**Background**

A regional health authority supplies its hospitals from a central store. Goods stand on small racks that staff now push by hand. The authority will buy, by public tender, a low mobile robot that drives under a rack, lifts it, carries it and sets it down. The racks exist: their legs stand 560 mm apart inside, and their underside is 280 mm above the floor. Racks and floor already carry printed position codes.

**Goals**

- Carry 100 kg, with its centre within 40 mm of the robot's middle and up to 250 mm above the rack's underside.
- Raise the rack's feet at least 25 mm off the floor, within 10 s, and hold them there if power fails.
- Travel at 1.3 m/s or more when loaded, and turn on the spot within a circle of 850 mm.
- Work an 8 h shift on one charge, driving loaded half of the time.
- Charge unattended, or from a lead if the charging station fails. No contact may be live away from its charger.
- Stop before it touches a person in its path, and meet ISO 3691-4.
- Exchange data with conveyors and goods lifts, whose infrared links face the robot's left side 95 mm above the floor.

**Constraints**

- 120 robots a year.
- At most 70 kg each, the limit of the workshop's lifting table.
- Dry indoor floors with slopes up to 3% and steps up to 3 mm.
- Without power, two people must be able to push a loaded robot clear on the level.
- The authority's own workshop must be able to change wheels, drives and battery with ordinary hand tools.
- A middle-priced product: purchase price counts in the tender, and so does repair over its life.

The designer's answer:

**What 160 kg asks of the wheels**

I budget 60 kg for the robot, so 160 kg moves. I choose 1.5 m/s and ramps of 1 m/s². Starting up a 3% slope takes 160 × (1 + 0.29 + 0.15 for rolling) = 230 N, or 8.6 N m at each of two 150 mm wheels. Racks will be loaded carelessly, so I rate the robot for a load centre 50 mm off the middle and 300 mm up.

**Keeping the driven wheels pressed down**

To turn in 850 mm, the driven wheels must stand at mid-length, with casters at both ends. Fixed rigidly, six wheels would leave the driven ones hanging in every hollow. Sprung drive wheels are the usual cure. Braking at 1 m/s² down the slope takes 207 N. At a grip of 0.4 the springs would have to press with 518 N, and the empty robot weighs only 589 N. Its casters would carry almost nothing.

So each driven wheel shares a rocker with a front caster, and a cross beam on a lengthwise pin carries both rear casters. The chassis stands on three points, and the driven wheels take about 38 to 42% of the gross weight when the load is centred, depending on which way the casters trail.

The rockers swing 2° either way. A 3 mm step at the foot of the slope takes 1.7° or 1.9°, depending on which way the casters trail. Rockers are 20 mm aluminium on 12 mm pins in bronze bushes. Each front caster stands 51 mm inboard of its rocker and carries about 440 N at worst, when braking. That twists the 20 × 18 mm arm with 22 N m, about 16 MPa.

The body would tip forward about the rocker pins. About 104 N m holds it down, with its own 47 kg centred some 20 mm behind the axle. Braking raises 59 N m for each m/s², so it tips at about 1.8 m/s². The drivers therefore cap braking at 9 N m a wheel, which is 1.5 m/s² on the level and less downhill.

**A drive in line through its rocker**

A hub motor would be shorter, but its brake would have to hold the full wheel torque. I use a 0.64 N m frameless motor with a 15:1 planetary reducer: 0.64 × 15 × 0.92 = 8.8 N m. A 0.5 N m spring brake on the rotor then gives 7.5 N m at the wheel. The drive reaches from the wheel's face, 240 mm from the centre plane, to 79 mm, and leaves the middle free for the lift.

The tyre's mid-plane lies 2.5 mm outside the middle of the outer wheel bearing, so the weight on the wheel hardly bends the reducer's shaft.

**Lifting without a brake**

Rack and moving parts weigh 1.08 kN. A scissor or crank lift is quick, but it runs back when power fails and so needs a brake. One central screw would stand where a camera must read the rack's code. I use three Tr16×2 screws round an open centre. Their thread rises at 2.4° and holds the load down to a friction of 0.04. Each screw hangs from a thrust bearing in the deck, so the load pulls it and cannot buckle it.

One 100 W motor with a 10:1 head turns all three through a pinion and a hollow idler gear; the floor camera looks through the idler. At 21% efficiency the screws need 1080 × 0.002 / (2π × 0.21) = 1.6 N m. Through 20:1 that is about 0.1 N m of the motor's 0.32. A belt would be cheaper, but it needs a tensioner and has to be renewed.

Four 18 mm steel posts in bronze bushes join the carriage to the plate, all in one row 58 mm ahead of the axle. A load 50 mm behind the middle bends them with 981 × 0.108 = 106 N m in all, or about 50 MPa in each at the hole for its foot screw, if they share it evenly. The plate behind them is a cantilever. I estimate 1.3 mm of sag at the rear rubber pads, about half from the plate and half from the posts. A load well to one side falls outside the triangle of screws, and the bushes then take about 24 N m at rest, and more when the robot brakes.

**Pieces for 120 robots a year**

This volume pays for no stamping or casting tools. The base is 5 mm steel, laser-cut. Side frames and cross walls are 10 mm aluminium, laser-cut and then milled on their edges, which are tapped. Steel walls would be three times as heavy. Side frames, rockers and rear beam are also faced, since the pivots' side play depends on their thickness.

Deck, carriage and gear case are milled, each with its seats bored in one set-up so that screws, posts and gears line up. Turned parts keep related seats in one chucking wherever they can. Pockets, wheel wells and the charge block are printed in nylon powder.

The cover is one vacuum-formed ABS piece. An injection mould of this size is out of proportion, and folded metal would need welded corners. Forming asks for draft, 2° on most walls, for rounded edges and 2.5 mm of room, since the cover may shrink 1.6 mm at each end. It stays at 170 mm over both ends, so the scanners look out between it and the lifting plate.

**Stopping for people**

The front safety scanner watches 2.2 m ahead. A ramped stop from 1.5 m/s takes 1.5² / 2 = 1.13 m plus reaction. If the ramp fails, the spring brakes alone give 200 N. Loaded, downhill and 10% worn, I expect 1.8 m. Another 0.18 m goes to the scanner's set-back and tolerance. Bumpers and two stop buttons back the scanner up.

**Power and leads**

The 24 V rail draws 83 W, and driving adds 63 W for half the time: 8 × (83 + 31.5) = 916 Wh. A 48 V, 25 Ah battery stores 1170 Wh. Dock contacts and charging socket each have a relay that only their own charger closes.

Looms run outside the side frames, above the rockers, with loops at the drives. The cover's leads end in one connector that parts as the cover lifts.

**Assembly and access**

Walls and frames go onto the base, then the gearbox. Each drive is built on its rocker at the bench, slid in and pinned. The lift is also built and levelled at the bench, hanging from its deck, and lowered in as one unit. Electrics, bumpers, cover and plate follow.

A wheel comes off from outside by four screws. The battery is worse placed: sixteen plate screws, four cover screws and two strap screws come first.

**Against the brief**

- Under the rack: met. It is 251.5 mm high under 280, and less than 500 mm wide between legs 560 apart.
- Feet raised 25 mm: met, 31 mm less the sag. Full travel takes 60 / 7.5 = 8 s.
- Load held without power: met by the thread angle, which needs a friction of 0.04 where oiled bronze on steel has about 0.1; to be tested with worn, oiled nuts.
- 100 kg at the stated centre: met: braking is capped at 1.5 m/s² and tipping starts at 1.8, and the posts' 42CrMo4 yields at 400 MPa or more against about 50; sag and bush wear to be tested.
- Speed: met, 1.5 m/s at 2865 of 3000 motor rpm.
- Turning circle: met, 741 mm over the bumpers.
- 8 h shift: met on paper with 78% of a new battery; to be tested. Aged to 80%, the battery has only 2% in hand, so it must be renewed before that.
- Charging: dead contacts met by the two relays, a lead by its own socket; unattended docking to be tested.
- Stopping for people and ISO 3691-4: not shown. The rear scanner is not safety-rated and the bumper acts only on touch, so a safety scanner must go there. Performance levels are to be worked out, and stops tested.
- Infrared link: met, at 95.5 mm on the left.
- Mass: about 60 kg, an estimate; to be weighed.
- Slope: met, since climbing takes only about 70 N of the drives' 235 N. The full ramp uphill leaves 0.2 N m of rated torque, and the wheels may slip on it with a load set to the rear, so the control must start more gently there, which is not in the model yet.
- 3 mm step: missed from rest; to be tested when rolling at 0.3 m/s. From rest the front casters need about 290 N, and a grip of 0.4 gives about 240 N. So before release the control must back a stalled robot off and take the step again at 0.3 m/s, where it carries 7.2 J and raising the front casters takes 1.6 J, and a fully loaded robot must get over that way. That costs time and clear floor behind the robot; how far it must back, with the casters swinging round, is to be tested. The model does not yet include this control routine.
- Pushing clear: about 200 N against the brakes plus 24 N of rolling, or 112 N for each of two people; to be tested. If that is too much, the brakes need a hand release.
- Hand tools: met for wheels, drives and battery, though the battery is slow. The lift's pressed-on gears need a puller.
- Price: not costed; purchase and repairs both must be before the tender.

design.py (build123d, millimetres) builds the pieces and their assembly, and ends with product, the parts list, where each made piece names the folder of its shop programs. Part 1 of 4:

FILE: design.py
"""Lifting mobile robot chassis for 100 kg: two driven wheels on rockers, four casters, and a plate raised by three screws."""

import functools
from collections import namedtuple
from math import acos, atan2, cos, degrees, pi, radians, sin, sqrt, tan

from build123d import *


# The front is -x. Most sizes named W are measured outward from the centre plane, on either side; a few are plain widths.
SIDES = (-1, 1)  # near, far
X, Y, Z = Vector(1, 0, 0), Vector(0, 1, 0), Vector(0, 0, 1)
FIT, PRESS, SEAT, BOND = 0.04, 0.04, 0.01, 0.1  # off a sliding shaft, onto a pressed one, a bearing's tight seat (k5, M7), and the gap for adhesive
RUN = 0.08  # off a shaft that runs in a pressed bush, whose bore closes by 0.03
LEAD_IN = 0.3  # the chamfer at the mouth of a reamed hole

# ------------------------------------------------------------------ main sizes
CLEARANCE, BASE_T = 25, 5
RIM_Z = CLEARANCE + BASE_T
HALF_L = 316
HALF_W = 240
END_DECK_Z, HUMP_Z = 170, 212
AXLE_Z = 75

# ------------------------------------------------------------------ shell
WALL, DRAFT, HUMP_DRAFT, EDGE_R = 3, 2, 5, 5  # formed in a hollow tool, from whose walls it shrinks away; the 5 mm sheet thins unevenly
SHELL_ROOM, DECK_GAP = 2.5, 2  # between the shell, which holds 0.5% or 1.6 at each end, and all that stands on the chassis
BLEND_R, ARCH_EDGE_R = 3, 2  # at the foot of the hump and of the reliefs, and round the wheel arches
BLEND_ENDS = (-52, 90)  # inside
CORNER_X, CORNER_R, SLANT, SLANT_R = 242, 50, 20, 60
SLANT_D = CORNER_X * cos(radians(SLANT)) + (HALF_W - CORNER_R) * sin(radians(SLANT)) + CORNER_R
BEVEL, BEVEL_H = 40, 6  # slope of the shoulder, and its least height
# Shoulder lines, where the bevel meets the wall: x, z.
FRONT_SHOULDER = [(-302, 164), (-296, 162), (-291, 158), (-285, 152), (-279, 147.5), (-270, 145.5), (-261, 145), (-251, 146), (-238, 149.5),
                  (-220, 155.5), (-202, 160), (-183, 163), (-162, 164)]
REAR_SHOULDER = [(5, 206), (37, 204.5), (62, 201), (86, 195), (111, 187.5), (172, 169.5), (209, 158), (233, 150.5), (251, 146.5), (263, 145),
                 (273, 146), (281, 149), (287, 154), (294, 160.5), (302, 164)]
NOSE_X, VEE, VEE_X, VEE_R, NOSE_R = 184.5, 62, 48, 55, 80
TAIL_X, TAIL_SIDE_X, TAIL_INSET, TAIL_R, TAIL_SLANT = 244.5, 236, 12, 15, 4
RELIEF_X, RELIEF_FOOT, RELIEF_HEAD, RELIEF_Z, RELIEF_R = 137.5, 85, 60, 145, 5
RELIEF_PROUD, RELIEF_BEVEL, RELIEF_DRAFT = 0.4, 40, 1.05  # the upright reliefs lean to leave the forming tool
REAR_RELIEF_Z = 150
REAR_RELIEF_FOOT, REAR_RELIEF_HEAD = 170, 140
ARCH_R, ARCH_FOOT = 81.5, 160
NOTCH_X, NOTCH_Z, NOTCH_R = 249, 48.5, 12  # for the bumpers
SEAM = 0.3  # round the inserts in the shell's openings
# On the slanted corner faces, heights run up from the rim.
CORNER_AT = 56
POCKET_W, POCKET_TOP, POCKET_DEPTH, POCKET_WALL, POCKET_RIM = 48, 82.5, 18, 2.5, 3.5
STOP_V, ANTENNA_V, NETWORK_V = 57, 66, 37
LIGHT_V, LIGHT_W, LIGHT_H, LIGHT_SCREW = 109, 17, 41, 13
LENS_FLANGE, LENS_RECESS = 6.8, 3
SLOT_V, SLOT_L, SLOT_H, SLOT_SCREW = 65.5, 30, 10.5, 21
# The charge block stands on the base, behind a window in the rear relief, and carries the main breaker in a recess
PANEL_X, PANEL_L, PANEL_V, PANEL_LAP = 308.5, 110, (32, 104), 5
CHARGE_V, CONTACTS_Y, CONTACT_D, LUG_ANGLE = 50, (-36, 0, 36), 24, 65  # minus, pilot and plus
RECESS_V, RECESS_DEPTH, RECESS_WALL, BREAKER_Y, BREAKER_SCREWS, CHARGE_SOCKET_Y = 86, 12, 3, 20, 44, -32
GUSSET_Y, GUSSET_T, GUSSET_X, GUSSET_V, GUSSET_SCREW_X = 32, 12, 279, 40, 293
STAY_B, STAY_L, STAY_H, STAY_FLOOR, STAY_CHEEK, STAY_SCREWS = 50, 22, 70, 7, 7.5, (18, 8)  # behind each stop button
SHELL_SCREW_X, CONNECTOR, CONNECTOR_EARS, CONNECTOR_SCREWS, CONNECTOR_SPLIT = 185, (-190, -203), 33, 36, 142
# The shell floats on four rubber mounts, under washers that lie in dimples: it is centred on the wheels before its screws are tightened.
MOUNT_D, MOUNT_H, MOUNT_STUD, MOUNT_HOLE, MOUNT_WASHER = 15, 10, 6, 7, (12, 4.3, 1)
DIMPLE_R, FRONT_DIMPLE, REAR_DIMPLE = 8.5, 4, 5  # the floor's radius, and the depths
ROOF_CLIPS_X = (-10, 150)
BROW_Z, BROW_H, BROW_OUT = 204.5, 5, 8
BROW_W, BROW_LAND, BROW_GAP, BROW_BED = 70, 1, 0.05, 0.15  # it sits on a land
FOOT_X, FOOT_W, FOOT_L, INSERT_D, INSERT_L = 234, 228, 16, 5, 8
WELL_W, WELL_T, WELL_R, WELL_SLOT = 193, 1.6, 82, 96

# ------------------------------------------------------------------ bumpers
BUMPER_T, BUMPER_OUT, BUMPER_Z, BUMPER_END = 17, 13, 39, 32  # the last: degrees round the corner at which it starts
RAIL_W, RAIL_H, BUMPER_LEAD_Y, RAIL_NOTCH = 12, 15, 20, (6, 9)

# ------------------------------------------------------------------ frame
FRAME_T, FRAME_W, WALL_PLAY = 10, 154, 0.1  # the side frames are faced to their thickness, and go onto their dowels this far clear of the cross walls
WALL_W = FRAME_W - WALL_PLAY
FRONT_WALL_X, MID_WALL_X, TAIL_WALL_X = -115, 107, 200
DECK_T = 12
DECK_Z, TAIL_TOP, STRAP_Z = HUMP_Z - DECK_T, 178, 184
DECK_FRONT_W, DECK_LIP = 118, 5.5
WALL_SCREWS = [(FRONT_WALL_X, 112), (FRONT_WALL_X, 148), (MID_WALL_X, 50), (MID_WALL_X, 115), (MID_WALL_X, 180), (TAIL_WALL_X, 50), (TAIL_WALL_X, 115), (TAIL_WALL_X, 168)]
FRAME_FEET_X = (-140, -70, 70, 180)
WALL_FEET_Y = {FRONT_WALL_X: (-110, 0, 110), MID_WALL_X: (-110, 0, 110), TAIL_WALL_X: (-40, 40)}
DECK_SCREWS_Y = {FRONT_WALL_X: (-105, -65, 65, 105), MID_WALL_X: (-130, -45, 45, 130)}
DECK_DOWELS = [(FRONT_WALL_X, 85), (MID_WALL_X, -85)]
WALL_DOWELS_Y, FRAME_DOWELS_X = {FRONT_WALL_X: (-55, 55), MID_WALL_X: (-55, 55)}, (-105, 125)

# ------------------------------------------------------------------ running gear
TYRE_D, RIM_D, WHEEL_ANGLE, TYRE_ANGLE = 150, 120, 55, 9
TYRE_W, TYRE_B = 196, 40
WHEEL_PCD, HUB_PCD, HUB_ANGLE = 40, 27, 10
SIPES, SIPE_R, SIPE_B, SIPE_DEPTH = 45, 63.5, 1.5, 2
CASTER_X, CASTER_D = 234, 50
TRAIL, CASTER_H, CASTER_HOLES, CASTER_WELL = 18, 68, 38, 96
FRONT_SWIVEL, REAR_SWIVEL = (TRAIL - CASTER_X, 125), (CASTER_X + TRAIL, 82)  # the rear ones stand inboard of the fittings in the port pockets
PAD_T, PAD_B, PAD_SCREWS = 8, 52, 28
HOOD_D, HOOD_CROWN, HOOD_SLOPE, HOOD_T, HOOD_R, HOOD_Z = 90, 76, 18, 1, 6, 26.5  # inside
PAD_Z = CASTER_H + HOOD_T
ARM_T, ARM_Z, ARM_TOP, ARM_FOOT = 20, PAD_Z + PAD_T, 95, 42  # rockers and rear beam, faced to their thickness
PIVOT_X, PIVOT_Z, PIN_D, STOP_ARM, SWING = -100, 62, 12, 36, 2  # a 3 mm step at the foot of a 3% slope takes 1.7 degrees
BUSH_D, BUSH_FLANGE, SLEEVE_D = 16, 2, 18
SIDE_PLAY = 0.3  # at each bush's flange and at each clip
BRACKET_FEET, BRACKET_DOWELS = (-4, 40), (8, 28)
BEAM_STOP_ARM, BEAM_WAIST, BEAM_FEET, BEAM_DOWELS = 22, 34, (-24, 24), (-10, 10)  # between the rear hoods
ROCKER_W = FRAME_W + FRAME_T + BUSH_FLANGE
BRACKET_W = ROCKER_W + ARM_T + BUSH_FLANGE
PIN_GRIP = 2 * FRAME_T + 2 * BUSH_FLANGE + ARM_T
# The wheel drive lies in line through its rocker; where each of its parts starts
RATIO, DRIVE_D, DRIVE_PCD, RING_D, RING_PCD, MOTOR_D, STATOR_D, MOTOR_PCD = 15, 88, 78, 62, 55, 72, 60, 66
BRAKE_PCD, ENCODER_PCD, ENCODER_D = 41, 28, 36
COVER_W, ENCODER_W, BRAKE_W, SHIELD_W, MOTOR_W, STATOR_W, RING_W = 79, 86.4, 92, 107, 116, 131, 162
NOSE_W, HUB_W, SEAL_W = ROCKER_W + ARM_T, 207, 219
ROTOR_BEARINGS_W, WHEEL_BEARINGS_W = (110, 152), (192, 210)
LEADS_W, HALL_ANGLE = {"encoder": 85.5, "brake": 98, "motor": 122}, 24  # the Hall sensors' lead leaves beside the motor's
SHAFT_FLAT, MAGNET = 3.3, (5, 3)
ROTOR_FLOAT, RING_FLOAT = 1, 0.3  # the wave washer's room; and the ring gear's, so that both flanges clamp the rocker
WHEEL_PLAY, RETAINER = 0.1, 0.03  # between the wheel bearings' outer rings and their shoulder; round them, for retaining compound

# ------------------------------------------------------------------ lift
PLATE_L, PLATE_T, PLATE_Z, PLATE_R = 602, 11, 240, 120
PLATE_B, WINDOW_D, GLASS_D, GLASS_T = 440, 44, 50, 3
GLASS_SEAT = GLASS_T + 1.6  # with a 2 mm O-ring
FIXTURE_HOLES = [(x, y) for x in (-230, -90, 90, 230) for y in (-160, 160)]
GRIPS, GRIP_D, GRIP_T, GRIP_SEAT = [(x, y) for x in (-165, 165) for y in (-80, 80)], 120, 3, 2.6  # rubber pads let into the plate
PAD_L, PAD_H, PAD_HOLES = 70, 10, 54
POST_X, POST_D = -58, 18
POSTS_Y, POST_FOOT = (-128, -62, 62, 128), 16
POST_FLANGE, POST_HEAD, POST_PCD, POST_SEAT = 48, 6, 36, POST_D - RUN - 2 * SEAT  # each post's flange is sunk in the plate, and its foot pressed into the carriage
POST_KEY, POST_KEY_L, KEYSEAT, KEYSEAT_L = 5, 12, 3, 14.5  # a DIN 6885 key turns each flange's holes to the plate's within 0.3 degrees
BLOCK_L, BLOCK_H, BLOCK_STEP = 59, 15, 7
BLOCK_Y, BLOCK_B, BLOCK_HOLES, GUIDE_D = 95, 114, (47, 100), 24
STROKE, CARRIAGE_Z, CARRIAGE_T, CARRIAGE_W = 60, 108, 20, 146
SCREW_D, LEAD = 16, 2  # Tr16x2 rises at 2.4 degrees, and locks down to a friction of 0.04
SCREW_X, THRUST_Z = 62, 211
LIFT_SCREWS = [(POST_X, 0), (SCREW_X, -60), (SCREW_X, 60)]
NUT_D, NUT_PCD, NUT_FLANGE = 26, 36, 6
MODULE, IDLER_Z, GEAR_Z, PINION_Z, BACKLASH = 1.5, 64, 36, 18, 0.1  # teeth
IDLER_X = POST_X + MODULE * (IDLER_Z + GEAR_Z) / 2
PINION_X = IDLER_X + MODULE * (IDLER_Z + PINION_Z) / 2
CASE_H, CASE_FLOOR, CASE_EYE, GEAR_COVER_T, GEAR_B = 25, 10, 52, 5, 10
IDLER_BEARING, FOOT_BEARING, HEAD_BEARING, THRUST_D = (60, 78, 10), (8, 22, 7), (20, 32, 7), 52  # 6812, 608, 6804 and 51107
GEAR_ROOM, HUB_ROOM, FOOT_RELIEF, HEAD_RELIEF, DECK_EYE, FLOOR_GLASS_D = 5, 23, 17, 28, 50, 62
THRUST_PLAY, HEAD_FLOAT = 0.5, 0.6  # the race finds its own centre; the screw hangs on it alone, and slides in its head and foot bearings
GEAR_HUB, GEAR_PRESS, SHIELD_GAP = 4.5, 0.03, 0.5  # each screw's seat is ground to s6, and is tight in an H7 bore by 0.008 at least
GEARS_Z, GEAR_COVER_Z = RIM_Z + CASE_FLOOR + 2, RIM_Z + CASE_H
GEARBOX_Z = GEAR_COVER_Z + GEAR_COVER_T
CASE_SCREWS, CASE_DOWELS = [(-36, -34), (-36, 34), (92, -35), (92, 35)], [(70, -24), (70, 24)]
GEARHEAD_PILOT, GEARHEAD_PCD = 26, 35  # 42 mm planetary head
LIFT_STOPS, CAMERA_EARS, CAMERA_PILLAR = [(0, -47), (0, 47)], 33, 20
LIMIT_X, LIMIT_GAP, LIMITS_Z = -70, 1, (CARRIAGE_Z + 2, CARRIAGE_Z + CARRIAGE_T + STROKE - 2)
OILER_R, OILER_ANGLE, TURN_SENSOR, SENSOR_STUD = 30.5, 37, (41, -96), 16
OIL_Z, OIL_BODY, OIL_SEAT, OIL_STUD, OIL_BORE, FELT_OUT, FELT_PRESS = 193, 7, 1.5, 16, 1.6, 2, 0.3  # under the deck a pipe leads each oiler to its thread
TURN_MAGNET, TURN_MAGNET_R = (4, 2), 13.7

# ------------------------------------------------------------------ scanners
FRONT_SCANNER_X, REAR_SCANNER_X = -251, 271
FRONT_SCANNER_HOLES, REAR_SCANNER_HOLES = (60, 70), 34

# ------------------------------------------------------------------ electrics
SHEET_T, BEND_R = 3, 4
TRAY_Z, TRAY_FRONT, TRAY_TONGUE, TRAY_FLANGE_Z, TRAY_SCREWS_Z, TRAY_SCREWS_Y = 105, -235, -298, 78, 86, (-130, -82, 82, 130)
TRAY_B, SHELF_B = 2 * FRAME_W - 4, 90
TRAY_PILLARS, TONGUE_W = [(-284, -70), (-284, 70)], 80
SHELF_Z, SHELF_TOP, SHELF_SCREWS_Z, SHELF_SCREWS_Y = 142, 176, 166, (-36, 36)
BOARD_L, BOARD_B, BOARD_T, BOARD_X, BOARD_Y, BOARD_HOLES, STANDOFF = 100, 90, 1.6, -181, 103, (90, 80), 10
BATTERY, BATTERY_X = (81, 304, 152), (MID_WALL_X + TAIL_WALL_X) / 2
DRIVERS, SHUNT, SAFETY_RELAY, EARS = [(156, -187), (156, 187), (156, 215)], (156, -215), (-158, 217), 60
COMPUTER_X, COMPUTER_HOLES = -212, (100, 132)
SPEAKER, SPEAKER_EARS = (-72, -105), 31
# On the back of the tail wall: y, z, and half the distance between the two screws, across and up.
SWITCHGEAR = {"contactor": (106, 126, (17, 17)), "precharge": (72, 162, (20, 0)), "fuses": (-14, 112, (46, 0)),
              "charge relay": (-127, 130, (0, 21)), "socket relay": (-89, 130, (0, 21))}
PLUG_H = 8
LOOM_CLIPS_X, LOOM_SCREW_Z, LOOM_Z, LOOM_B, LOOM_CLIP_L, LOOM_TAB = (-58, 112), 168, (127, 159), 17, 12, 4
# P-clips hold the leads that pass the lift: under the deck, on the mid wall, and on a pillar of the gear cover.
LEAD_D, LEAD_LIFT, P_CLIP_B, P_CLIP_T, P_CLIP_REACH = 5, 3.5, 9, 2, 9
RACK_LEAD_Y, RACK_CLIPS_X, MOTOR_CLIPS_Y, FLOOR_CLIP = -32, (-66, -100), (64, 104), (-50, 38)
LIFT_LEADS_Z = {"motor": 159, "encoder": 171}
# Sockets of the two large boards: x, y, poles.
CONTROL_SOCKETS = {"supply": (-38, -6, 2), "safety": (-38, 18, 5), "shell": (-24, -38, 8), "lower limit": (-2, -38, 3), "upper limit": (11, -38, 3), "near driver": (26, -38, 4),
                   "computer": (-24, 38, 4), "battery": (-7, 38, 4), "far driver": (10, 38, 4), "speaker": (40, -4, 2), "turn sensor": (40, 14, 3)}
POWER_SOCKETS = {"battery": (30, 36, 3), "power button": (10, -36, 2), "rear scanner": (-8, 36, 2), "safety": (-26, 36, 2),
                 "control": (-26, -36, 2), "front scanner": (-8, -36, 2), "computer": (26, -36, 2)}
LIGHT_BOARD, ENCODER_SOCKET_Y = (33, 38), 9


# ================================================================== features that many pieces share
PITCH = {2: 0.4, 2.5: 0.45, 3: 0.5, 4: 0.7, 5: 0.8, 6: 1, 8: 1.25}
CLEAR = {2: 2.4, 2.5: 2.9, 3: 3.4, 4: 4.5, 5: 5.5, 6: 6.6, 8: 9}
HEAD = {2: 3.8, 2.5: 4.5, 3: 5.5, 4: 7, 5: 8.5, 6: 10, 8: 13}
COUNTERBORE = {3: 6, 4: 8, 5: 10}
SUNK = 2.24  # a countersunk head, in diameters (ISO 10642)
UP = (Align.CENTER, Align.CENTER, Align.MIN)
# Through: "plain", "reamed", "tapped"; for a screw of that size, "clear", "sunk", "counterbored". Blind: "drilled", "dowel", "blind" (tapped).
Hole = namedtuple("Hole", "kind d at along depth pitch runout", defaults=(3,))  # runout: the pitches by which a blind hole is deeper than its thread
# A turned shape: steps of (diameter, length) or (diameter, diameter, length) from z = 0, outside and inside, and the break of its edges.
Turned = namedtuple("Turned", "outside inside edge", defaults=((), 0.5))


def way(angle):
    return Vector(cos(radians(angle)), sin(radians(angle)))


def circle(count, diameter, start=0, centre=(0, 0)):
    return [tuple(Vector(centre) + way(start + 360 * k / count) * diameter / 2)[:2] for k in range(count)]


def corners(length, width, centre=(0, 0)):
    return [(centre[0] + a * length / 2, centre[1] + b * width / 2) for a in (-1, 1) for b in (-1, 1)]


def facing(at, out):
    return Plane(at, z_dir=out).location


def holes(kind, d, spots, along, depth, z=None, pitch=None, **more):
    return [Hole(kind, d, Vector(spot) if z is None else Vector(*spot, z), along, depth, pitch or PITCH.get(d), **more) for spot in spots]


def drill_size(hole):
    return round(hole.d - hole.pitch, 2) if hole.kind in ("tapped", "blind") else CLEAR[hole.d] if hole.kind in ("clear", "sunk", "counterbored") else hole.d


def drill_depth(hole):
    """How far the drill's full diameter goes."""
    return hole.depth + {"blind": hole.runout * (hole.pitch or 0), "dowel": 1}.get(hole.kind, 0)


def spun(points):
    return Solid.revolve(Face(Wire.make_polygon([(r, 0, z) for r, z in points])), 360, Axis.Z)


def drill(rows):
    """Sinks a table of holes into the piece that is being built."""
    tools = []
    for hole in rows:
        r, deep = drill_size(hole) / 2, drill_depth(hole)
        mouth = {"sunk": [(SUNK * hole.d / 2, 0), (r, SUNK * hole.d / 2 - r)],
                 "counterbored": [(COUNTERBORE.get(hole.d, 0) / 2, 0), (COUNTERBORE.get(hole.d, 0) / 2, hole.d + 0.2), (r, hole.d + 0.2)],
                 "blind": [(hole.d / 2, 0), (hole.d / 2, hole.depth), (r, hole.depth)],
                 **dict.fromkeys(("reamed", "dowel"), [(r + LEAD_IN, 0), (r, LEAD_IN)])}.get(hole.kind, [(r, 0)])
        side = [(hole.d / 2, 0), (hole.d / 2, deep)] if hole.kind == "tapped" else [*mouth, (r, deep)]
        point = r / tan(radians(59)) if hole.kind in ("drilled", "dowel", "blind") else 0
        tools.append(facing(hole.at, hole.along) * spun([(0, 0), *side, (0, deep + point)]))
    add(tools, mode=Mode.SUBTRACT)


def threads(rows):
    return [{"male": False, "d": h.d, "pitch": h.pitch, "from": h.at, "to": h.at + h.along * h.depth} for h in rows if h.kind in ("tapped", "blind")]


def stud(d, start, end, pitch=None, male=True):
    return [{"male": male, "d": d, "pitch": pitch or PITCH[d], "from": [0, 0, start], "to": [0, 0, end]}]


def length(shape):
    return sum(step[-1] for step in shape.outside)


def half_section(shape):
    """The corners (r, z) of a turned shape, up its outside and down its inside, with every outer square edge broken."""
    def side(steps):
        points, z = [], 0
        for *d, long in steps:
            points += [(d[0] / 2, z), (d[-1] / 2, z := round(z + long, 3))]
        return points

    ring = side(shape.outside) + side(shape.inside or [(0, length(shape))])[::-1]
    ring = [Vector(p) for p, q in zip(ring, ring[1:] + ring[:1]) if p != q]
    points = []
    for a, b, c in zip(ring[-1:] + ring, ring, ring[1:] + ring[:1]):
        turn = (b - a).normalized().cross((c - b).normalized()).Z
        size = min(shape.edge, (b - a).length * 0.4, (c - b).length * 0.4)
        if turn > 0.99 and b.X > 0 and size >= 0.2:
            points += [b + (a - b).normalized() * size, b + (c - b).normalized() * size]
        elif abs(turn) > 1e-6:
            points.append(b)
    return [(round(p.X, 3), round(p.Y, 3)) for p in points]


def turn(shape, z=0, mode=Mode.ADD):
    """Revolves a turned shape in the piece that is being built."""
    with BuildSketch(Plane.XZ) as section:
        Polygon(*[(r, z + h) for r, h in half_section(shape)], align=None)
    revolve(section.sketch, Axis.Z, mode=mode)


def rounded(points, radius=0):
    """A face through corners (u, v) or (u, v, radius), each rounded."""
    ring, edges = [Vector(p[:2]) for p in points], []
    for a, b, c, p in zip(ring[-1:] + ring, ring, ring[1:] + ring[:1], points):
        u, v, r = (a - b).normalized(), (c - b).normalized(), p[2] if len(p) > 2 else radius
        half = acos(u.dot(v)) / 2
        edges.append((b + u * r / tan(half), b + (u + v).normalized() * (r / sin(half) - r), b + v * r / tan(half)) if r else (b,))
    wire = [Edge.make_three_point_arc(*e) for e in edges if len(e) > 1] + [Edge.make_line(e[-1], f[0]) for e, f in zip(edges, edges[1:] + edges[:1])]
    face = Face(Wire(wire))
    return face if face.normal_at().Z > 0 else -face


def window(u0, u1, v0, v1, radius):
    return rounded([(u0, v0), (u1, v0), (u1, v1), (u0, v1)], radius)


def both_sides(points):
    """Corners (u, v, ...) of one half, and their mirror images across u = 0."""
    return [*points, *[(-p[0], *p[1:]) for p in points[::-1]]]


def fore_and_aft(points):
    """The same, across v = 0."""
    return [*points, *[(p[0], -p[1], *p[2:]) for p in points[::-1]]]


def block(x0, x1, y0, y1, z0, z1):
    return Solid.make_box(x1 - x0, y1 - y0, z1 - z0, Plane((x0, y0, z0)))


def plate(outline, thickness, rows=(), openings=()):
    """A flat piece from its outline, its openings and its table of holes."""
    with BuildPart() as part:
        with BuildSketch():
            add(outline)
            if openings:
                add(list(openings), mode=Mode.SUBTRACT)
        extrude(amount=thickness)
        if rows:
            drill(rows)
    return part.part


def disc(centre, diameter):
    return Face(Wire.make_circle(diameter / 2, Plane((*centre, 0))))


def lathe_piece(shape, rows=()):
    with BuildPart() as part:
        turn(shape)
        if rows:
            drill(rows)
    return part.part


# ================================================================== the shell and what is fitted into it
def lean(z, angle=DRAFT, foot=RIM_Z):
    return (z - foot) * tan(radians(angle))


def plan(sides, radii, z):
    """A level outline, the same on both sides of the centre line. sides: (direction, distance) from the rear to the front; radii: the corners between them."""
    sides = [*sides, *[(360 - a, d) for a, d in sides[-2:0:-1]]]
    arcs = []
    for (a, d), (b, e), r in zip(sides, sides[1:] + [(360, sides[0][1])], [*radii, *radii[::-1]]):
        centre = (way(b - 90) * (d - r) + way(a + 90) * (e - r)) / sin(radians(b - a)) + Vector(0, 0, z)
        arcs.append([centre + way(t) * r for t in (a, (a + b) / 2, b)])
    return Wire([edge for p, q in zip(arcs, arcs[1:] + arcs[:1]) for edge in (Edge.make_three_point_arc(*p), Edge.make_line(p[2], q[0]))])


def body_plan(z, inset=0):
    t = inset + lean(z)
    return plan([(0, HALF_L - t), (SLANT, SLANT_D - t), (90, HALF_W - t), (180 - SLANT, SLANT_D - t), (180, HALF_L - t)], [SLANT_R - t, CORNER_R - t, CORNER_R - t, SLANT_R - t], z)


def vee_sides(z, inset):
    t, steep = inset + lean(z), inset + lean(z, HUMP_DRAFT, END_DECK_Z)
    vee = Vector(-VEE_X, HALF_W - VEE_R - lean(END_DECK_Z)).dot(way(90 + VEE)) + VEE_R
    return [(90, HALF_W - t), (90 + VEE, vee - steep), (180, NOSE_X - steep)], [VEE_R - inset, NOSE_R - inset]


def hump_plan(z, inset=0):
    """The body with its front swept back to a V, out of the front scanner's view."""
    t = inset + lean(z)
    sides, radii = vee_sides(z, inset)
    return plan([(0, HALF_L - t), (SLANT, SLANT_D - t), *sides], [SLANT_R - t, CORNER_R - t, *radii], z)


def tail_plan(z, inset=0):
    steep, side = inset + lean(z, HUMP_DRAFT, END_DECK_Z), HALF_W - TAIL_INSET - lean(END_DECK_Z)
    slant = Vector(TAIL_SIDE_X - TAIL_R, side - TAIL_R).dot(way(TAIL_SLANT)) + TAIL_R
    return plan([(0, TAIL_X - steep), (TAIL_SLANT, slant - steep), (90, HALF_W - TAIL_INSET - inset - lean(z)), (180, 0)], [200, TAIL_R - inset, TAIL_R], z)


def height(rows, x):
    """A smooth curve through rows (x, z), level beyond both ends."""
    rates = [0, *[(c[1] - a[1]) / (c[0] - a[0]) for a, c in zip(rows, rows[2:])], 0]
    for (x0, z0), (x1, z1), p, q in zip(rows, rows[1:], rates, rates[1:]):
        if x0 <= x <= x1:
            t, h = (x - x0) / (x1 - x0), x1 - x0
            return (1 + 2 * t) * (1 - t) ** 2 * z0 + t * (1 - t) ** 2 * h * p + t * t * (3 - 2 * t) * z1 + t * t * (t - 1) * h * q
    return rows[0 if x < rows[0][0] else -1][1]


def over_bevel(outline, shoulder, inset, start, end):
    """All that lies above the bevel which rises inward from a shoulder line; start and end are fractions of the way round the outline."""
    wall, stations = outline(END_DECK_Z), 110
    spots, ups = [], []
    for k in range(stations + 1):
        u = (start + (end - start) * k / stations) % 1
        p, along = wall.position_at(u), wall.tangent_at(u)
        out, z = Vector(along.Y, -along.X), height(shoulder, p.X)
        spots.append(Vector(p.X, p.Y, z) + out * lean(END_DECK_Z, foot=z))
        ups.append(Vector(0, 0, tan(radians(BEVEL))) - out)
    normals = [(spots[min(k + 1, stations)] - spots[max(k - 1, 0)]).cross(up).normalized() for k, up in enumerate(ups)]
    rails = [Edge.make_spline([p + up * reach - n * inset for p, up, n in zip(spots, ups, normals)], parameters=list(range(stations + 1))) for reach in (-8, 34)]
    return Solid.extrude(Face.make_surface_from_curves(*rails), (0, 0, 120))


def relief_face(x, y, out):
    return Plane(Vector(x, y, RIM_Z) + way(out) * RELIEF_PROUD, way(out + 90), way(out) + Z * tan(radians(RELIEF_DRAFT)))


def corner_face(end, side):
    """The slanted face at a corner, from the rim under its pocket. end: -1 front, 1 rear."""
    out = Vector(end * cos(radians(SLANT)), side * sin(radians(SLANT)))
    across = Vector(-end * sin(radians(SLANT)), side * cos(radians(SLANT)))
    return Plane(out * SLANT_D + across * CORNER_AT + Z * RIM_Z, Z.cross(out), out + Z * tan(radians(DRAFT)))


def relief(face, foot, head, top, inset):
    """A nearly upright panel with a bevelled edge: it stands out of the leaning wall and fades into it at the rim."""
    spread, outlines = (foot - head) / 2 / (top - RIM_Z), []
    for depth in (0, 7):
        grow = depth / tan(radians(RELIEF_BEVEL)) - inset * tan(radians(RELIEF_BEVEL / 2))
        low, high = foot / 2 + 15 * spread + grow, head / 2 + grow
        outline = Wire.make_polygon([(-low, -15), (low, -15), (high - grow * spread, top - RIM_Z + grow), (-high + grow * spread, top - RIM_Z + grow)])
        outline = Face(outline).fillet_2d(RELIEF_R + grow, outline.vertices().group_by(Axis.Y)[-1]).outer_wire()
        outlines.append(face.offset(-inset - depth) * outline)
    panel = Solid.make_loft(outlines, True)
    front = panel.faces().sort_by(Axis(face.origin, face.z_dir))[-1]
    return panel.fillet(EDGE_R - inset, front.edges().filter_by(lambda e: e.center().Z > RIM_Z))


def creases(body, over, least, most, under=HUMP_Z + 1):
    """The edges between two heights, at which a half body bends by an angle between the two."""
    def bend(edge):
        normals = [face.normal_at(edge @ 0.5) for face in body.faces() if any(edge.is_same(e) for e in face.edges())]
        return normals[0].get_angle(normals[-1])

    return body.edges().filter_by(lambda edge: over < (edge @ 0.5).Z < under and (edge @ 0.5).Y > 1 and least < bend(edge) < most)


def softened(body, inset):
    """The body with the creases along its top rounded."""
    return body.solid().fillet(EDGE_R - inset, creases(body, 130, 15, 70))


REAR_PILLARS = [(SHELL_SCREW_X, side * (FRAME_W + FRAME_T / 2)) for side in SIDES]
DIMPLES = [Vector(*spot, END_DECK_Z - FRONT_DIMPLE) for spot in TRAY_PILLARS] + [Vector(*spot, HUMP_Z - REAR_DIMPLE) for spot in REAR_PILLARS]
SKIRT_Z = RIM_Z - 8  # as formed, before the rim is trimmed


def dimpled(body, at, inset):
    """The body with a rounded dish in its top, whose floor lies at a point."""
    floor, reach = DIMPLE_R + inset * tan(radians(BEVEL / 2)), 7
    body = (body - Pos(at - Z * inset) * spun([(0, 0), (floor, 0), (floor + reach / tan(radians(BEVEL)), reach), (0, reach)])).solid()
    for k, radius in ((0, EDGE_R - WALL + inset), (-1, EDGE_R - inset)):
        rims = body.edges().filter_by(GeomType.CIRCLE).filter_by(lambda edge: (edge.arc_center - at).length < reach + WALL)
        body = body.fillet(radius, rims.group_by(Axis.Z)[k])
    return body


def blended(body, inset):
    """The body with the foot of its hump rounded. Inside, the blend stops where that crease fades into the shoulders."""
    foot = lambda part: creases(part, END_DECK_Z - 10 - inset, 5, 87)
    if not inset:
        return body.fillet(BLEND_R, foot(body))
    front, middle, rear = ((body & block(x0, x1, 0, 300, 0, 300)).solid() for x0, x1 in ((-400, BLEND_ENDS[0]), BLEND_ENDS, (BLEND_ENDS[1], 400)))
    return middle.fuse(*[part.fillet(BLEND_R + inset, foot(part).filter_by(lambda edge: round((edge @ 0.5).X) not in BLEND_ENDS)) for part in (front, rear)]).solid()


@functools.cache
def half_hull(inset=0):
    """One side of the shell as a solid; with an inset, the room inside it."""
    foot, top, deck, side = RIM_Z - 10, HUMP_Z - inset, END_DECK_Z - inset, block(-400, 400, 0, 300, 0, 300)
    front = Solid.make_loft([body_plan(foot, inset), body_plan(deck, inset)], True) & block(-400, -30, 0, 300, 0, 300)
    front -= over_bevel(body_plan, FRONT_SHOULDER, inset, 0.17, 0.47)
    middle = Solid.make_loft([hump_plan(foot, inset), hump_plan(top, inset)], True) & side
    middle -= over_bevel(hump_plan, REAR_SHOULDER, inset, -0.1, 0.46)
    middle -= block(TAIL_SIDE_X - 2 * TAIL_R + 10, 400, -10, 300, deck, 300)
    edge = HUMP_Z - BEVEL_H - inset * tan(radians(22))
    tail = Solid.make_loft([tail_plan(140, inset), tail_plan(edge, inset), tail_plan(top, inset + top - edge)], True) & side
    panels = [relief(relief_face(x, HALF_W, 90), RELIEF_FOOT, RELIEF_HEAD, RELIEF_Z, inset) for x in (-RELIEF_X, RELIEF_X)]
    panels.append(relief(relief_face(HALF_L, 0, 0), REAR_RELIEF_FOOT, REAR_RELIEF_HEAD, REAR_RELIEF_Z, inset))
    half = softened(middle, inset).fuse(softened(front, inset)).fuse(softened(tail, inset)).fuse(*panels)
    half = (half & block(-400, 400, 0, 300, SKIRT_Z, 300)).solid()
    half = blended(half, inset)
    half = half.fillet(BLEND_R + inset, creases(half, RIM_Z, 5, 60, REAR_RELIEF_Z + 6))
    for at in DIMPLES[1::2]:
        half = dimpled(half, at, inset)
    return half


def whole(half):
    return half.fuse(half.mirror(Plane.XZ), glue=True).solid()


CORNERS = [corner_face(end, side) for end in (-1, 1) for side in SIDES]
SLOT_FACE, CHARGE_FACE = relief_face(-RELIEF_X, -HALF_W, -90), relief_face(HALF_L, 0, 0)


def deck_outline(gap=0):
    rear, front = MID_WALL_X + DECK_LIP + gap, FRONT_WALL_X - DECK_LIP - gap
    return rounded(fore_and_aft([(rear, FRAME_W + gap), (front + 20, FRAME_W + gap), (front, DECK_FRONT_W + gap)]), 8 + gap)


def top_openings():
    around = lambda x, u, v: window(x - u - SHELL_ROOM, x + u + SHELL_ROOM, -v - SHELL_ROOM, v + SHELL_ROOM, 6)
    return [deck_outline(DECK_GAP), around(FRONT_SCANNER_X, 48.5, 48), around(REAR_SCANNER_X, 25, 24)]


def arch_outline():
    return (disc((0, AXLE_Z), 2 * ARCH_R) + window(-ARCH_FOOT / 2, ARCH_FOOT / 2, 0, AXLE_Z, 0)).face()


def doorway(width, top, bottom):
    """An opening with upright sides and a round head."""
    r = width / 2
    head = Edge.make_three_point_arc((r, top - r), (0, top), (-r, top - r))
    return Face(Wire([head, *Wire.make_polygon([(-r, top - r), (-r, bottom), (r, bottom), (r, top - r)], close=False).edges()]))


def oblong(long, wide, v=0, angle=0):
    u, r = (long - wide) / 2, wide / 2
    edges = [edge for k in (-1, 1) for edge in (Edge.make_three_point_arc((k * u, -k * r), (k * (u + r), 0), (k * u, k * r)), Edge.make_line((k * u, k * r), (-k * u, k * r)))]
    return Pos(0, v) * Rot(0, 0, angle) * Face(Wire(edges))


def corner_openings():
    return [doorway(POCKET_W, POCKET_TOP, -8), oblong(LIGHT_H, LIGHT_W, LIGHT_V, 90)]


def slot_opening():
    return oblong(SLOT_L, SLOT_H, SLOT_V)


def charge_opening(lap=0):
    return window(-PANEL_L / 2 - lap, PANEL_L / 2 + lap, PANEL_V[0] - lap, PANEL_V[1] + lap, 8)


def notch_outline(end):
    return rounded([(end * NOTCH_X, 0), (end * NOTCH_X, NOTCH_Z, NOTCH_R), (end * 340, NOTCH_Z), (end * 340, 0)])


PLUG_SPOTS = circle(2, CONNECTOR_SCREWS, 0, CONNECTOR)
SHELL_HOLES = holes("sunk", 3, PLUG_SPOTS, -Z, WALL, z=END_DECK_Z) + holes("plain", MOUNT_HOLE, DIMPLES, -Z, WALL)


def make_shell():
    level = lambda face: Vector(face.z_dir.X, face.z_dir.Y)
    through = lambda face, outline: Solid.extrude(Pos(level(face) * 5) * (face.offset(-WALL / 2) * outline), level(face) * -12)
    with BuildPart() as shell:
        add((half_hull() & block(-400, 400, 0, 300, RIM_Z + SEAM, 300)) - half_hull(WALL))
        add([Solid.extrude(Pos(0, 0, END_DECK_Z - 8) * outline, Z * 60) for outline in top_openings()], mode=Mode.SUBTRACT)
        add([Solid.extrude(Plane.XZ * outline, Y * 300) for outline in (arch_outline(), notch_outline(-1), notch_outline(1))], mode=Mode.SUBTRACT)
        arch = [edge for edge in shell.edges() for x, y, z in [edge @ 0.5] if abs(x) < ARCH_R + 1 and RIM_Z + 1 < z < AXLE_Z + ARCH_R + 1 and y > HALF_W - lean(z) - 0.1]
        fillet(arch, ARCH_EDGE_R)
        add([through(CHARGE_FACE, charge_opening()), *[through(face, outline) for face in CORNERS[1::2] for outline in corner_openings()]], mode=Mode.SUBTRACT)
        add(whole(shell.solid()), mode=Mode.REPLACE)
        add(through(SLOT_FACE, slot_opening()), mode=Mode.SUBTRACT)
        drill(SHELL_HOLES)
    return shell.part


def make_brow():
    """A lip on the hump's nose that keeps lamps overhead out of the front scanner."""
    with BuildPart() as brow:
        add(Solid.make_loft([hump_plan(BROW_Z, -BROW_OUT), hump_plan(BROW_Z + BROW_H, BROW_H - BROW_OUT - 1)], True))
        add(block(-200, -150, 0, BROW_W / 2, 190, 220), mode=Mode.INTERSECT)
        add(Pos(-BROW_GAP, 0, 0) * half_hull(), mode=Mode.SUBTRACT)
        add(Pos(-BROW_BED, 0, BROW_BED) * half_hull() & block(-200, -150, -1, BROW_W, BROW_Z + BROW_LAND, 220), mode=Mode.SUBTRACT)
        mirror(about=Plane.XZ)
    return brow.part


def pocket(panel_holes):
    """A dished insert for a corner; its flange is bonded behind the wall, and its floor is a switch panel."""
    bottom, back = NOTCH_Z - RIM_Z + 0.5, -WALL - BOND
    with BuildPart() as part:
        extrude(doorway(POCKET_W - 2 * SEAM, POCKET_TOP - SEAM, bottom), POCKET_DEPTH + POCKET_WALL, -Z)
        extrude(Pos(0, 0, back) * doorway(POCKET_W + 9, POCKET_TOP + 4, bottom), POCKET_WALL, -Z)
        inner = POCKET_RIM + SEAM
        extrude(doorway(POCKET_W - 2 * inner, POCKET_TOP - inner, bottom + POCKET_RIM), POCKET_DEPTH, -Z, mode=Mode.SUBTRACT)
        drill([Hole("plain", d, Vector(0, v, -POCKET_DEPTH), -Z, POCKET_WALL, None) for v, d in panel_holes])
    return part.part


def make_stop_pocket():
    return pocket([(STOP_V, 22.3)])  # IEC 60947-5-1 panel hole


def make_port_pocket():
    return pocket([(ANTENNA_V, 12.3), (NETWORK_V, 22.3)])  # M12 and M22 panel fittings


STAY_FRONT = POCKET_DEPTH + POCKET_WALL + SHELL_ROOM
STAY_SPOTS = [(side * STAY_SCREWS[0] / 2, STAY_FRONT + STAY_SCREWS[1]) for side in SIDES]
STAYS = [Plane(face.origin, face.x_dir, Z).location for face in CORNERS[:2]]


def make_pocket_stay():
    """Stands on the base behind a stop pocket, and takes a blow on the button once the shell has given on its mounts; y runs inward from the rim."""
    front = lambda z: STAY_FRONT + lean(z, foot=0)
    with BuildPart() as stay:
        with BuildSketch(Plane.YZ):
            Polygon((STAY_FRONT, 0), (STAY_FRONT + STAY_L, 0), (STAY_FRONT + STAY_L, 2 * STAY_FLOOR), (front(STAY_H) + 7, STAY_H),
                    (front(STAY_H) + 2, STAY_H), (front(STAY_H - 5), STAY_H - 5), align=None)
        extrude(amount=STAY_B / 2, both=True)
        add(block(STAY_CHEEK - STAY_B / 2, STAY_B / 2 - STAY_CHEEK, 0, 60, STAY_FLOOR, STAY_H), mode=Mode.SUBTRACT)
        drill(holes("clear", 4, STAY_SPOTS, Z, STAY_FLOOR, z=0))
    return stay.part


def lens(outline, flange, recess, rows):
    """A clear plug for a slot in the shell, on a flange that is bonded behind it; z = 0 is the flange's back."""
    with BuildPart() as part:
        extrude(flange, LENS_FLANGE, Z)
        extrude(outline, LENS_FLANGE + BOND + WALL, Z)
        extrude(recess, LENS_RECESS, Z, mode=Mode.SUBTRACT)
        drill(rows)
    return part.part


LENS_HOLES = holes("tapped", 2.5, circle(2, 2 * LIGHT_SCREW), Z, LENS_FLANGE, z=0)
SLOT_HOLES = holes("tapped", 2.5, circle(2, 2 * SLOT_SCREW), Z, LENS_FLANGE, z=0)


def light_lens_outlines():
    return oblong(LIGHT_H - 2 * SEAM, LIGHT_W - 2 * SEAM, 0, 90), window(-17, 17, -21.5, 21.5, 13), oblong(LIGHT_H - 5, LIGHT_W - 3, 0, 90)


def infrared_window_outlines():
    return oblong(SLOT_L - 2 * SEAM, SLOT_H - 2 * SEAM), window(-26, 26, -10, 10, 5), oblong(SLOT_L - 2, SLOT_H - 2)


def make_light_lens():
    return lens(*light_lens_outlines(), LENS_HOLES)


def make_infrared_window():
    return lens(*infrared_window_outlines(), SLOT_HOLES)


CHARGE_T, CONTACT_T = 9, 3
CONTACT = Turned([(4.4, 6, 0.8), (6, 14.2), (4.4, 3), (CONTACT_D - 2 * SEAM, CONTACT_T - 0.8), (CONTACT_D - 2 * SEAM, CONTACT_D - 2 * SEAM - 1.6, 0.8)], edge=0)


PANEL = Plane((PANEL_X, 0, RIM_Z), Y, X).location
CHARGE_FEET = [(GUSSET_SCREW_X, side * GUSSET_Y) for side in SIDES]
BREAKER_SPOTS = circle(2, BREAKER_SCREWS, 0, (BREAKER_Y, RECESS_V))


def make_charge_block():
    """A panel on two gussets, over the bumper rail; z = 0 is its face, and y runs up from the base."""
    recess = lambda grow: window(2 - PANEL_L / 2 - grow, PANEL_L / 2 - 2 + grow, RECESS_V - 16 - grow, RECESS_V + 16 + grow, 6 + grow)
    heel, over_rail = GUSSET_X - PANEL_X, RAIL_H + 1
    with BuildPart() as part:
        extrude(charge_opening(PANEL_LAP), RECESS_WALL, -Z)
        extrude(window(-PANEL_L / 2 - 1, PANEL_L / 2 + 1, over_rail, RECESS_V - 17, 0), CHARGE_T, -Z)
        extrude(recess(RECESS_WALL), RECESS_DEPTH + RECESS_WALL, -Z)
        for side in SIDES:
            with BuildSketch(Plane.YZ.offset(side * GUSSET_Y)):
                Polygon((0, heel), (0, -CHARGE_T), (GUSSET_V, -CHARGE_T), (12, heel), align=None)
            extrude(amount=GUSSET_T / 2, both=True)
        extrude(recess(0), RECESS_DEPTH, -Z, mode=Mode.SUBTRACT)
        extrude(Pos(BREAKER_Y, RECESS_V) * window(-14, 14, -9, 9, 2), RECESS_DEPTH + RECESS_WALL, -Z, mode=Mode.SUBTRACT)
        with Locations([(u, CHARGE_V, -CONTACT_T) for u in CONTACTS_Y]):
            Cylinder(CONTACT_D / 2, CONTACT_T, align=UP, mode=Mode.SUBTRACT)
        drill(holes("clear", 6, [(u, CHARGE_V) for u in CONTACTS_Y], -Z, CHARGE_T, z=0) + holes("sunk", 3, BREAKER_SPOTS, -Z, RECESS_WALL, z=-RECESS_DEPTH)
              + holes("plain", 22.3, [(CHARGE_SOCKET_Y, RECESS_V)], -Z, RECESS_WALL, z=-RECESS_DEPTH)  # M22 panel fitting
              + holes("plain", INSERT_D, [(y, 0, x - PANEL_X) for x, y in CHARGE_FEET], Y, INSERT_L + 2))
    return part.part


def make_charge_contact():
    return lathe_piece(CONTACT)


def make_lug():
    with BuildPart() as lug:
        extrude(oblong(19, 11, 4, 90), 0.8, Z)
        Cylinder(3.2, 2, mode=Mode.SUBTRACT)
        with Locations(facing((0, 9, -1.6), Y)):
            Cylinder(2.4, 9, align=UP)
    return lug.part


def make_shell_foot():
    """Screwed to the base by a brass insert; its ramp leads the shell's rim down, and it takes a push on the side wall."""
    wall = HALF_W - WALL - SHELL_ROOM - FOOT_W
    with BuildPart() as foot:
        with BuildSketch(Plane.YZ):
            Polygon((-7, 0), (wall, 0), (wall - lean(RIM_Z + 24), 24), (wall - 5, 36), (wall - 8, 36), (-7, 12), align=None)
        extrude(amount=FOOT_L / 2, both=True)
        Cylinder(INSERT_D / 2, INSERT_L + 2, align=UP, mode=Mode.SUBTRACT)
    return foot.part


def make_wheel_well():
    """Lines a wheel arch. It is drawn about the axle, from the back wall outward; the slot lets it down over the drive."""
    bottom, depth = RIM_Z - AXLE_Z + SEAM, HALF_W - WALL - BOND - lean(AXLE_Z) - WELL_W
    wall = Plane((0, 0, depth), X, Z + Y * tan(radians(DRAFT)))
    arch = lambda r: doorway(2 * r, r, bottom)
    with BuildPart() as well:
        extrude(Pos(0, 0, depth - 8) * arch(WELL_R + 8), 16, Z)
        split(bisect_by=wall.offset(-WELL_T), keep=Keep.TOP)
        extrude(Pos(0, 0, -WELL_T) * arch(WELL_R + WELL_T), depth + 10, Z)
        split(bisect_by=wall, keep=Keep.BOTTOM)
        extrude(arch(WELL_R), depth + 10, Z, mode=Mode.SUBTRACT)
        extrude(doorway(WELL_SLOT, WELL_SLOT / 2 + 5, bottom), WELL_T, -Z, mode=Mode.SUBTRACT)
    return well.part

def end_line(inset, start):
    """The plan of an end of the body at the rim, from so many degrees round one corner to the same place on the other."""
    kept = body_plan(RIM_Z, inset).moved(Pos(0, 0, -RIM_Z)) & block(CORNER_X + (CORNER_R - inset) * sin(radians(start)), 400, -300, 300, -1, 1)
    return Wire(kept.edges())


RAIL_SPOTS = [(HALF_L - (BUMPER_T - BUMPER_OUT) - RAIL_W / 2, y) for y in (-60, 60)] + [
    (p.X, side * p.Y) for side in SIDES for p in [Vector(CORNER_X, HALF_W - CORNER_R) + way(50) * (CORNER_R - (BUMPER_T - BUMPER_OUT) - RAIL_W / 2)]]
RAIL_HOLES = holes("tapped", 4, RAIL_SPOTS, Z, RAIL_H, z=0)


def make_bumper_rail():
    inset = BUMPER_T - BUMPER_OUT
    with BuildPart() as rail:
        with BuildSketch():
            add(Face(body_plan(RIM_Z, inset)).moved(Pos(0, 0, -RIM_Z)))
            add(Face(body_plan(RIM_Z, inset + RAIL_W)).moved(Pos(0, 0, -RIM_Z)), mode=Mode.SUBTRACT)
            add(window(NOTCH_X + 7, 400, -300, 300, 0), mode=Mode.INTERSECT)
        extrude(amount=RAIL_H)
        with Locations((HALF_L, BUMPER_LEAD_Y, RAIL_H - RAIL_NOTCH[1])):  # the safety edge's lead is laid in from above
            Box(4 * RAIL_W, *RAIL_NOTCH, align=UP, mode=Mode.SUBTRACT)
        drill(RAIL_HOLES)
    return rail.part


def make_bumper():
    """A safety edge of D section, bent round the end and capped."""
    path, r = end_line(BUMPER_T - BUMPER_OUT, BUMPER_END), BUMPER_T / 2
    with BuildPart() as bumper:
        for side in SIDES:
            out = Vector(sin(radians(BUMPER_END)), side * cos(radians(BUMPER_END)))
            tip = path.vertices().sort_by(Axis.Y)[0 if side < 0 else -1].center()
            section = Plane(tip, Z, Z.cross(out)) * doorway(2 * r, BUMPER_T, 0)
            add(Solid.revolve(section, 90, Axis(tip, Z * side)))
        sweep(section, path)
    return bumper.part


# ================================================================== frame
# Upright plates are drawn in their own plane: u is the product's x or y, v its z.
FRAME_MID = FRAME_W + FRAME_T / 2
BEAM_X, BEAM_BRACKETS = REAR_SWIVEL[0], [REAR_SWIVEL[0] + k * (PIN_GRIP - FRAME_T) / 2 for k in (-1, 1)]
FRAME_FEET = [(x, side * FRAME_MID) for side in SIDES for x in FRAME_FEET_X]
WALL_FEET = [(x, y) for x, row in WALL_FEET_Y.items() for y in row]


def under_brackets(spots, beam_spots):
    """Where holes in the feet of the brackets fall on the base: for both rockers, then for the rear beam."""
    return [(PIVOT_X - u, side * (BRACKET_W + FRAME_T / 2)) for side in SIDES for u in spots] + [(x, u) for x in BEAM_BRACKETS for u in beam_spots]


BASE_SCREWS = WALL_FEET + FRAME_FEET + under_brackets(BRACKET_FEET, BEAM_FEET)
BASE_DOWELS = [(x, y) for x, row in WALL_DOWELS_Y.items() for y in row] + [(x, side * FRAME_MID) for side in SIDES for x in FRAME_DOWELS_X] + under_brackets(BRACKET_DOWELS, BEAM_DOWELS)
RAIL_FEET = [(end * x, end * y) for end in (-1, 1) for x, y in RAIL_SPOTS]
SHELL_FEET = corners(2 * FOOT_X, 2 * FOOT_W)
SOCKET_PILLARS = circle(2, 2 * CONNECTOR_EARS, 0, CONNECTOR)
RIM_SCREWS = RAIL_FEET + TRAY_PILLARS + SHELL_FEET + SOCKET_PILLARS + CHARGE_FEET
STAY_FEET = [tuple((place * Pos(*spot)).position)[:2] for place in STAYS for spot in STAY_SPOTS]
UNIT_FEET = [(x + u, y) for x, y in [*DRIVERS, SHUNT, SAFETY_RELAY] for u in (-EARS, EARS)] + corners(*COMPUTER_HOLES, (COMPUTER_X, 0)) + circle(2, 2 * SPEAKER_EARS, 90, SPEAKER)
SWIVELS = [(x, side * w) for x, w in (FRONT_SWIVEL, REAR_SWIVEL) for side in SIDES]
BASE_HOLES = (holes("sunk", 5, BASE_SCREWS, Z, BASE_T, z=0) + holes("sunk", 4, RIM_SCREWS, Z, BASE_T, z=0)
              + holes("tapped", 5, CASE_SCREWS, Z, BASE_T, z=0) + holes("tapped", 4, UNIT_FEET + STAY_FEET, Z, BASE_T, z=0)
              + holes("reamed", 5, CASE_DOWELS, -Z, BASE_T, z=BASE_T) + holes("reamed", 4, BASE_DOWELS, -Z, BASE_T, z=BASE_T))


def make_base_plate():
    bay = both_sides([(48, 148, 8), (48, WELL_W - 3, 4), (ARCH_FOOT / 2, WELL_W - 3, 8), (ARCH_FOOT / 2, 260)])
    grille = [SPEAKER, *circle(6, 24, 0, SPEAKER)]
    openings = [*[rounded([(u, side * v, *r) for u, v, *r in bay]) for side in SIDES], *[disc(at, CASTER_WELL) for at in SWIVELS],
                disc((IDLER_X, 0), FLOOR_GLASS_D + 1), *[disc(at, 6) for at in grille]]
    return plate(Face(body_plan(RIM_Z)).moved(Pos(0, 0, -RIM_Z)), BASE_T, BASE_HOLES, openings)


SIDE_FRAME_HOLES = (holes("clear", 5, WALL_SCREWS, -Z, FRAME_T, z=FRAME_T)
                    + holes("reamed", PIN_D, [(PIVOT_X, PIVOT_Z), (PIVOT_X - STOP_ARM, PIVOT_Z)], -Z, FRAME_T, z=FRAME_T)
                    + holes("tapped", 8, [(LIMIT_X, z) for z in LIMITS_Z], -Z, FRAME_T, z=FRAME_T, pitch=1)
                    + holes("tapped", 4, [(x, LOOM_SCREW_Z) for x in LOOM_CLIPS_X], -Z, FRAME_T, z=FRAME_T)
                    + holes("blind", 5, [(x, RIM_Z) for x in FRAME_FEET_X], Y, 13, z=FRAME_T / 2) + holes("blind", 5, [(BATTERY_X, STRAP_Z)], -Y, 13, z=FRAME_T / 2)
                    + holes("dowel", 4, [(x, RIM_Z) for x in FRAME_DOWELS_X], Y, 8, z=FRAME_T / 2) + holes("blind", 4, [(SHELL_SCREW_X, STRAP_Z)], -Y, 10, z=FRAME_T / 2))


def make_side_frame():
    tail = TAIL_WALL_X + FRAME_T / 2 + 4
    outline = rounded([(-154, RIM_Z), (-52, RIM_Z), (-52, 126, 45), (52, 126, 45), (52, RIM_Z), (tail, RIM_Z), (tail, STRAP_Z, 6), (132, STRAP_Z, 10), (118, DECK_Z, 10),
                       (-84, DECK_Z, 10), (-127, 147, 10), (-127, 105, 10), (-154, 80, 10)])
    return plate(outline, FRAME_T, SIDE_FRAME_HOLES, [window(25, 96, 138, 182, 10), window(-50, 10, 142, 182, 10), window(124, 184, 60, 160, 10)])


def make_loom_clip():
    """A bridge over the loom, closed by the side frame; z = 0 lies on the frame, and the origin is at its screw."""
    low, high = (z - LOOM_SCREW_Z for z in LOOM_Z)
    leg, outer = 2.5, LOOM_B + 2.5
    with BuildPart() as clip:
        with BuildSketch(Plane.YZ):
            add(rounded([(5, 0), (5, LOOM_TAB), (high + LOOM_TAB, LOOM_TAB), (high + LOOM_TAB, outer, 4), (low - leg, outer, 4), (low - leg, 0),
                         (low, 0), (low, LOOM_B, 2), (high, LOOM_B, 2), (high, 0)]))
        extrude(amount=LOOM_CLIP_L / 2, both=True)
        drill(holes("clear", 4, [(0, 0)], Z, LOOM_TAB, z=0))
    return clip.part


def wall_holes(x):
    """Tapped and reamed holes in the edges of the cross wall at x: for the base, the side frames and the deck."""
    middle = FRAME_T / 2
    rows = holes("blind", 5, [(y, RIM_Z) for y in WALL_FEET_Y[x]], Y, 13, z=middle)
    for side in SIDES:
        rows += holes("blind", 5, [(side * WALL_W, z) for at, z in WALL_SCREWS if at == x], X * -side, 12, z=middle)
    rows += holes("blind", 4, [(y, DECK_Z) for y in DECK_SCREWS_Y.get(x, ())], -Y, 15, z=middle)
    rows += holes("dowel", 4, [(y, RIM_Z) for y in WALL_DOWELS_Y.get(x, ())], Y, 8, z=middle)
    return rows + holes("dowel", 4, [(y, DECK_Z) for at, y in DECK_DOWELS if at == x], -Y, 9, z=middle)


SWITCHGEAR_SPOTS = [(y + k * u, z + k * v) for y, z, (u, v) in SWITCHGEAR.values() for k in (-1, 1)]
FRONT_WALL_HOLES = wall_holes(FRONT_WALL_X) + holes("tapped", 4, [(y, TRAY_SCREWS_Z) for y in TRAY_SCREWS_Y], -Z, FRAME_T, z=FRAME_T)
MOTOR_CLIP_SPOTS = [(y, z + k * P_CLIP_REACH) for k, z in zip((-1, 1), LIFT_LEADS_Z.values()) for y in MOTOR_CLIPS_Y]
MID_WALL_HOLES = wall_holes(MID_WALL_X) + holes("tapped", 4, MOTOR_CLIP_SPOTS, -Z, FRAME_T, z=FRAME_T)
TAIL_WALL_HOLES = wall_holes(TAIL_WALL_X) + holes("tapped", 4, SWITCHGEAR_SPOTS + [(y, SHELF_SCREWS_Z) for y in SHELF_SCREWS_Y], -Z, FRAME_T, z=FRAME_T)


def make_front_wall():
    outline = rounded(both_sides([(WALL_W, RIM_Z), (WALL_W, 160, 5), (DECK_FRONT_W + 4, DECK_Z, 5), (54, DECK_Z), (54, 184, 6)]))
    return plate(outline, FRAME_T, FRONT_WALL_HOLES, [window(-55, 55, 54, 96, 10), window(-125, -20, 116, 160, 10), window(20, 125, 116, 160, 10)])


def make_mid_wall():
    return plate(window(-WALL_W, WALL_W, RIM_Z, DECK_Z, 0), FRAME_T, MID_WALL_HOLES, [window(-125, -15, 60, 142, 12), window(15, 125, 60, 142, 12)])


def make_tail_wall():
    return plate(window(-WALL_W, WALL_W, RIM_Z, TAIL_TOP, 0), FRAME_T, TAIL_WALL_HOLES, [window(-125, -15, 56, 90, 10), window(15, 125, 56, 90, 10)])


def angle_sheet(plan_outline, back, width, reach, rows, openings=()):
    """A shelf of sheet, underside at z = 0, whose edge at x = back is bent into a flange that reaches up or down to z = reach."""
    out, up = (1 if plan_outline.center().X > back else -1), (1 if reach > 0 else -1)
    skin, bend = (0 if up > 0 else SHEET_T), BEND_R + SHEET_T
    with BuildPart() as part:
        with BuildSketch(Plane.XZ):
            add(rounded([(back + out * 20, skin), (back, skin, bend), (back, reach), (back + out * SHEET_T, reach),
                         (back + out * SHEET_T, skin + up * SHEET_T, BEND_R), (back + out * 20, skin + up * SHEET_T)]))
        extrude(amount=width / 2, both=True)
        with BuildSketch():
            add(plan_outline)
            add([window(back - bend, back + bend, -300, 300, 0), *openings], mode=Mode.SUBTRACT)
        extrude(amount=SHEET_T)
        drill(rows)
    return part.part


TRAY_BACK, SHELF_BACK = FRONT_WALL_X - FRAME_T / 2, TAIL_WALL_X + FRAME_T / 2
STANDOFFS = [spot for side in SIDES for spot in corners(*BOARD_HOLES, (BOARD_X, side * BOARD_Y))]
FRONT_SCANNER_SPOTS = corners(*FRONT_SCANNER_HOLES, (FRONT_SCANNER_X, 0))
REAR_SCANNER_SPOTS = circle(2, REAR_SCANNER_HOLES, 90, (REAR_SCANNER_X, 0))
CLINCH_HOLES = holes("plain", 4.2, STANDOFFS, -Z, SHEET_T, z=SHEET_T)  # for self-clinching standoffs
TRAY_HOLES = (holes("clear", 4, TRAY_PILLARS + FRONT_SCANNER_SPOTS, Z, SHEET_T, z=0) + CLINCH_HOLES
              + holes("clear", 4, [(TRAY_BACK, y, TRAY_SCREWS_Z - TRAY_Z) for y in TRAY_SCREWS_Y], -X, SHEET_T))
SHELF_HOLES = holes("clear", 3, REAR_SCANNER_SPOTS, Z, SHEET_T, z=0) + holes("clear", 4, [(SHELF_BACK, y, SHELF_SCREWS_Z - SHELF_Z) for y in SHELF_SCREWS_Y], X, SHEET_T)


def make_front_tray():
    half = TRAY_B / 2
    outline = rounded(fore_and_aft([(TRAY_BACK, half), (TRAY_FRONT, half, 8), (TRAY_FRONT, TONGUE_W, 8), (TRAY_TONGUE, TONGUE_W, 8)]))
    return angle_sheet(outline, TRAY_BACK, TRAY_B, TRAY_FLANGE_Z - TRAY_Z, TRAY_HOLES, [window(-198, -144, -48, 48, 8)])


def make_scanner_shelf():
    outline = rounded(fore_and_aft([(SHELF_BACK, SHELF_B / 2), (SHELF_BACK + 30, SHELF_B / 2, 10), (REAR_SCANNER_X + 20, 24, 6)]))
    return angle_sheet(outline, SHELF_BACK, SHELF_B, SHELF_TOP - SHELF_Z, SHELF_HOLES)


STRAP_HOLES = holes("clear", 5, [(0, side * FRAME_MID) for side in SIDES], Z, SHEET_T, z=0)


def make_battery_strap():
    return plate(window(-18, 18, -FRAME_MID - 9, FRAME_MID + 9, 6), SHEET_T, STRAP_HOLES)
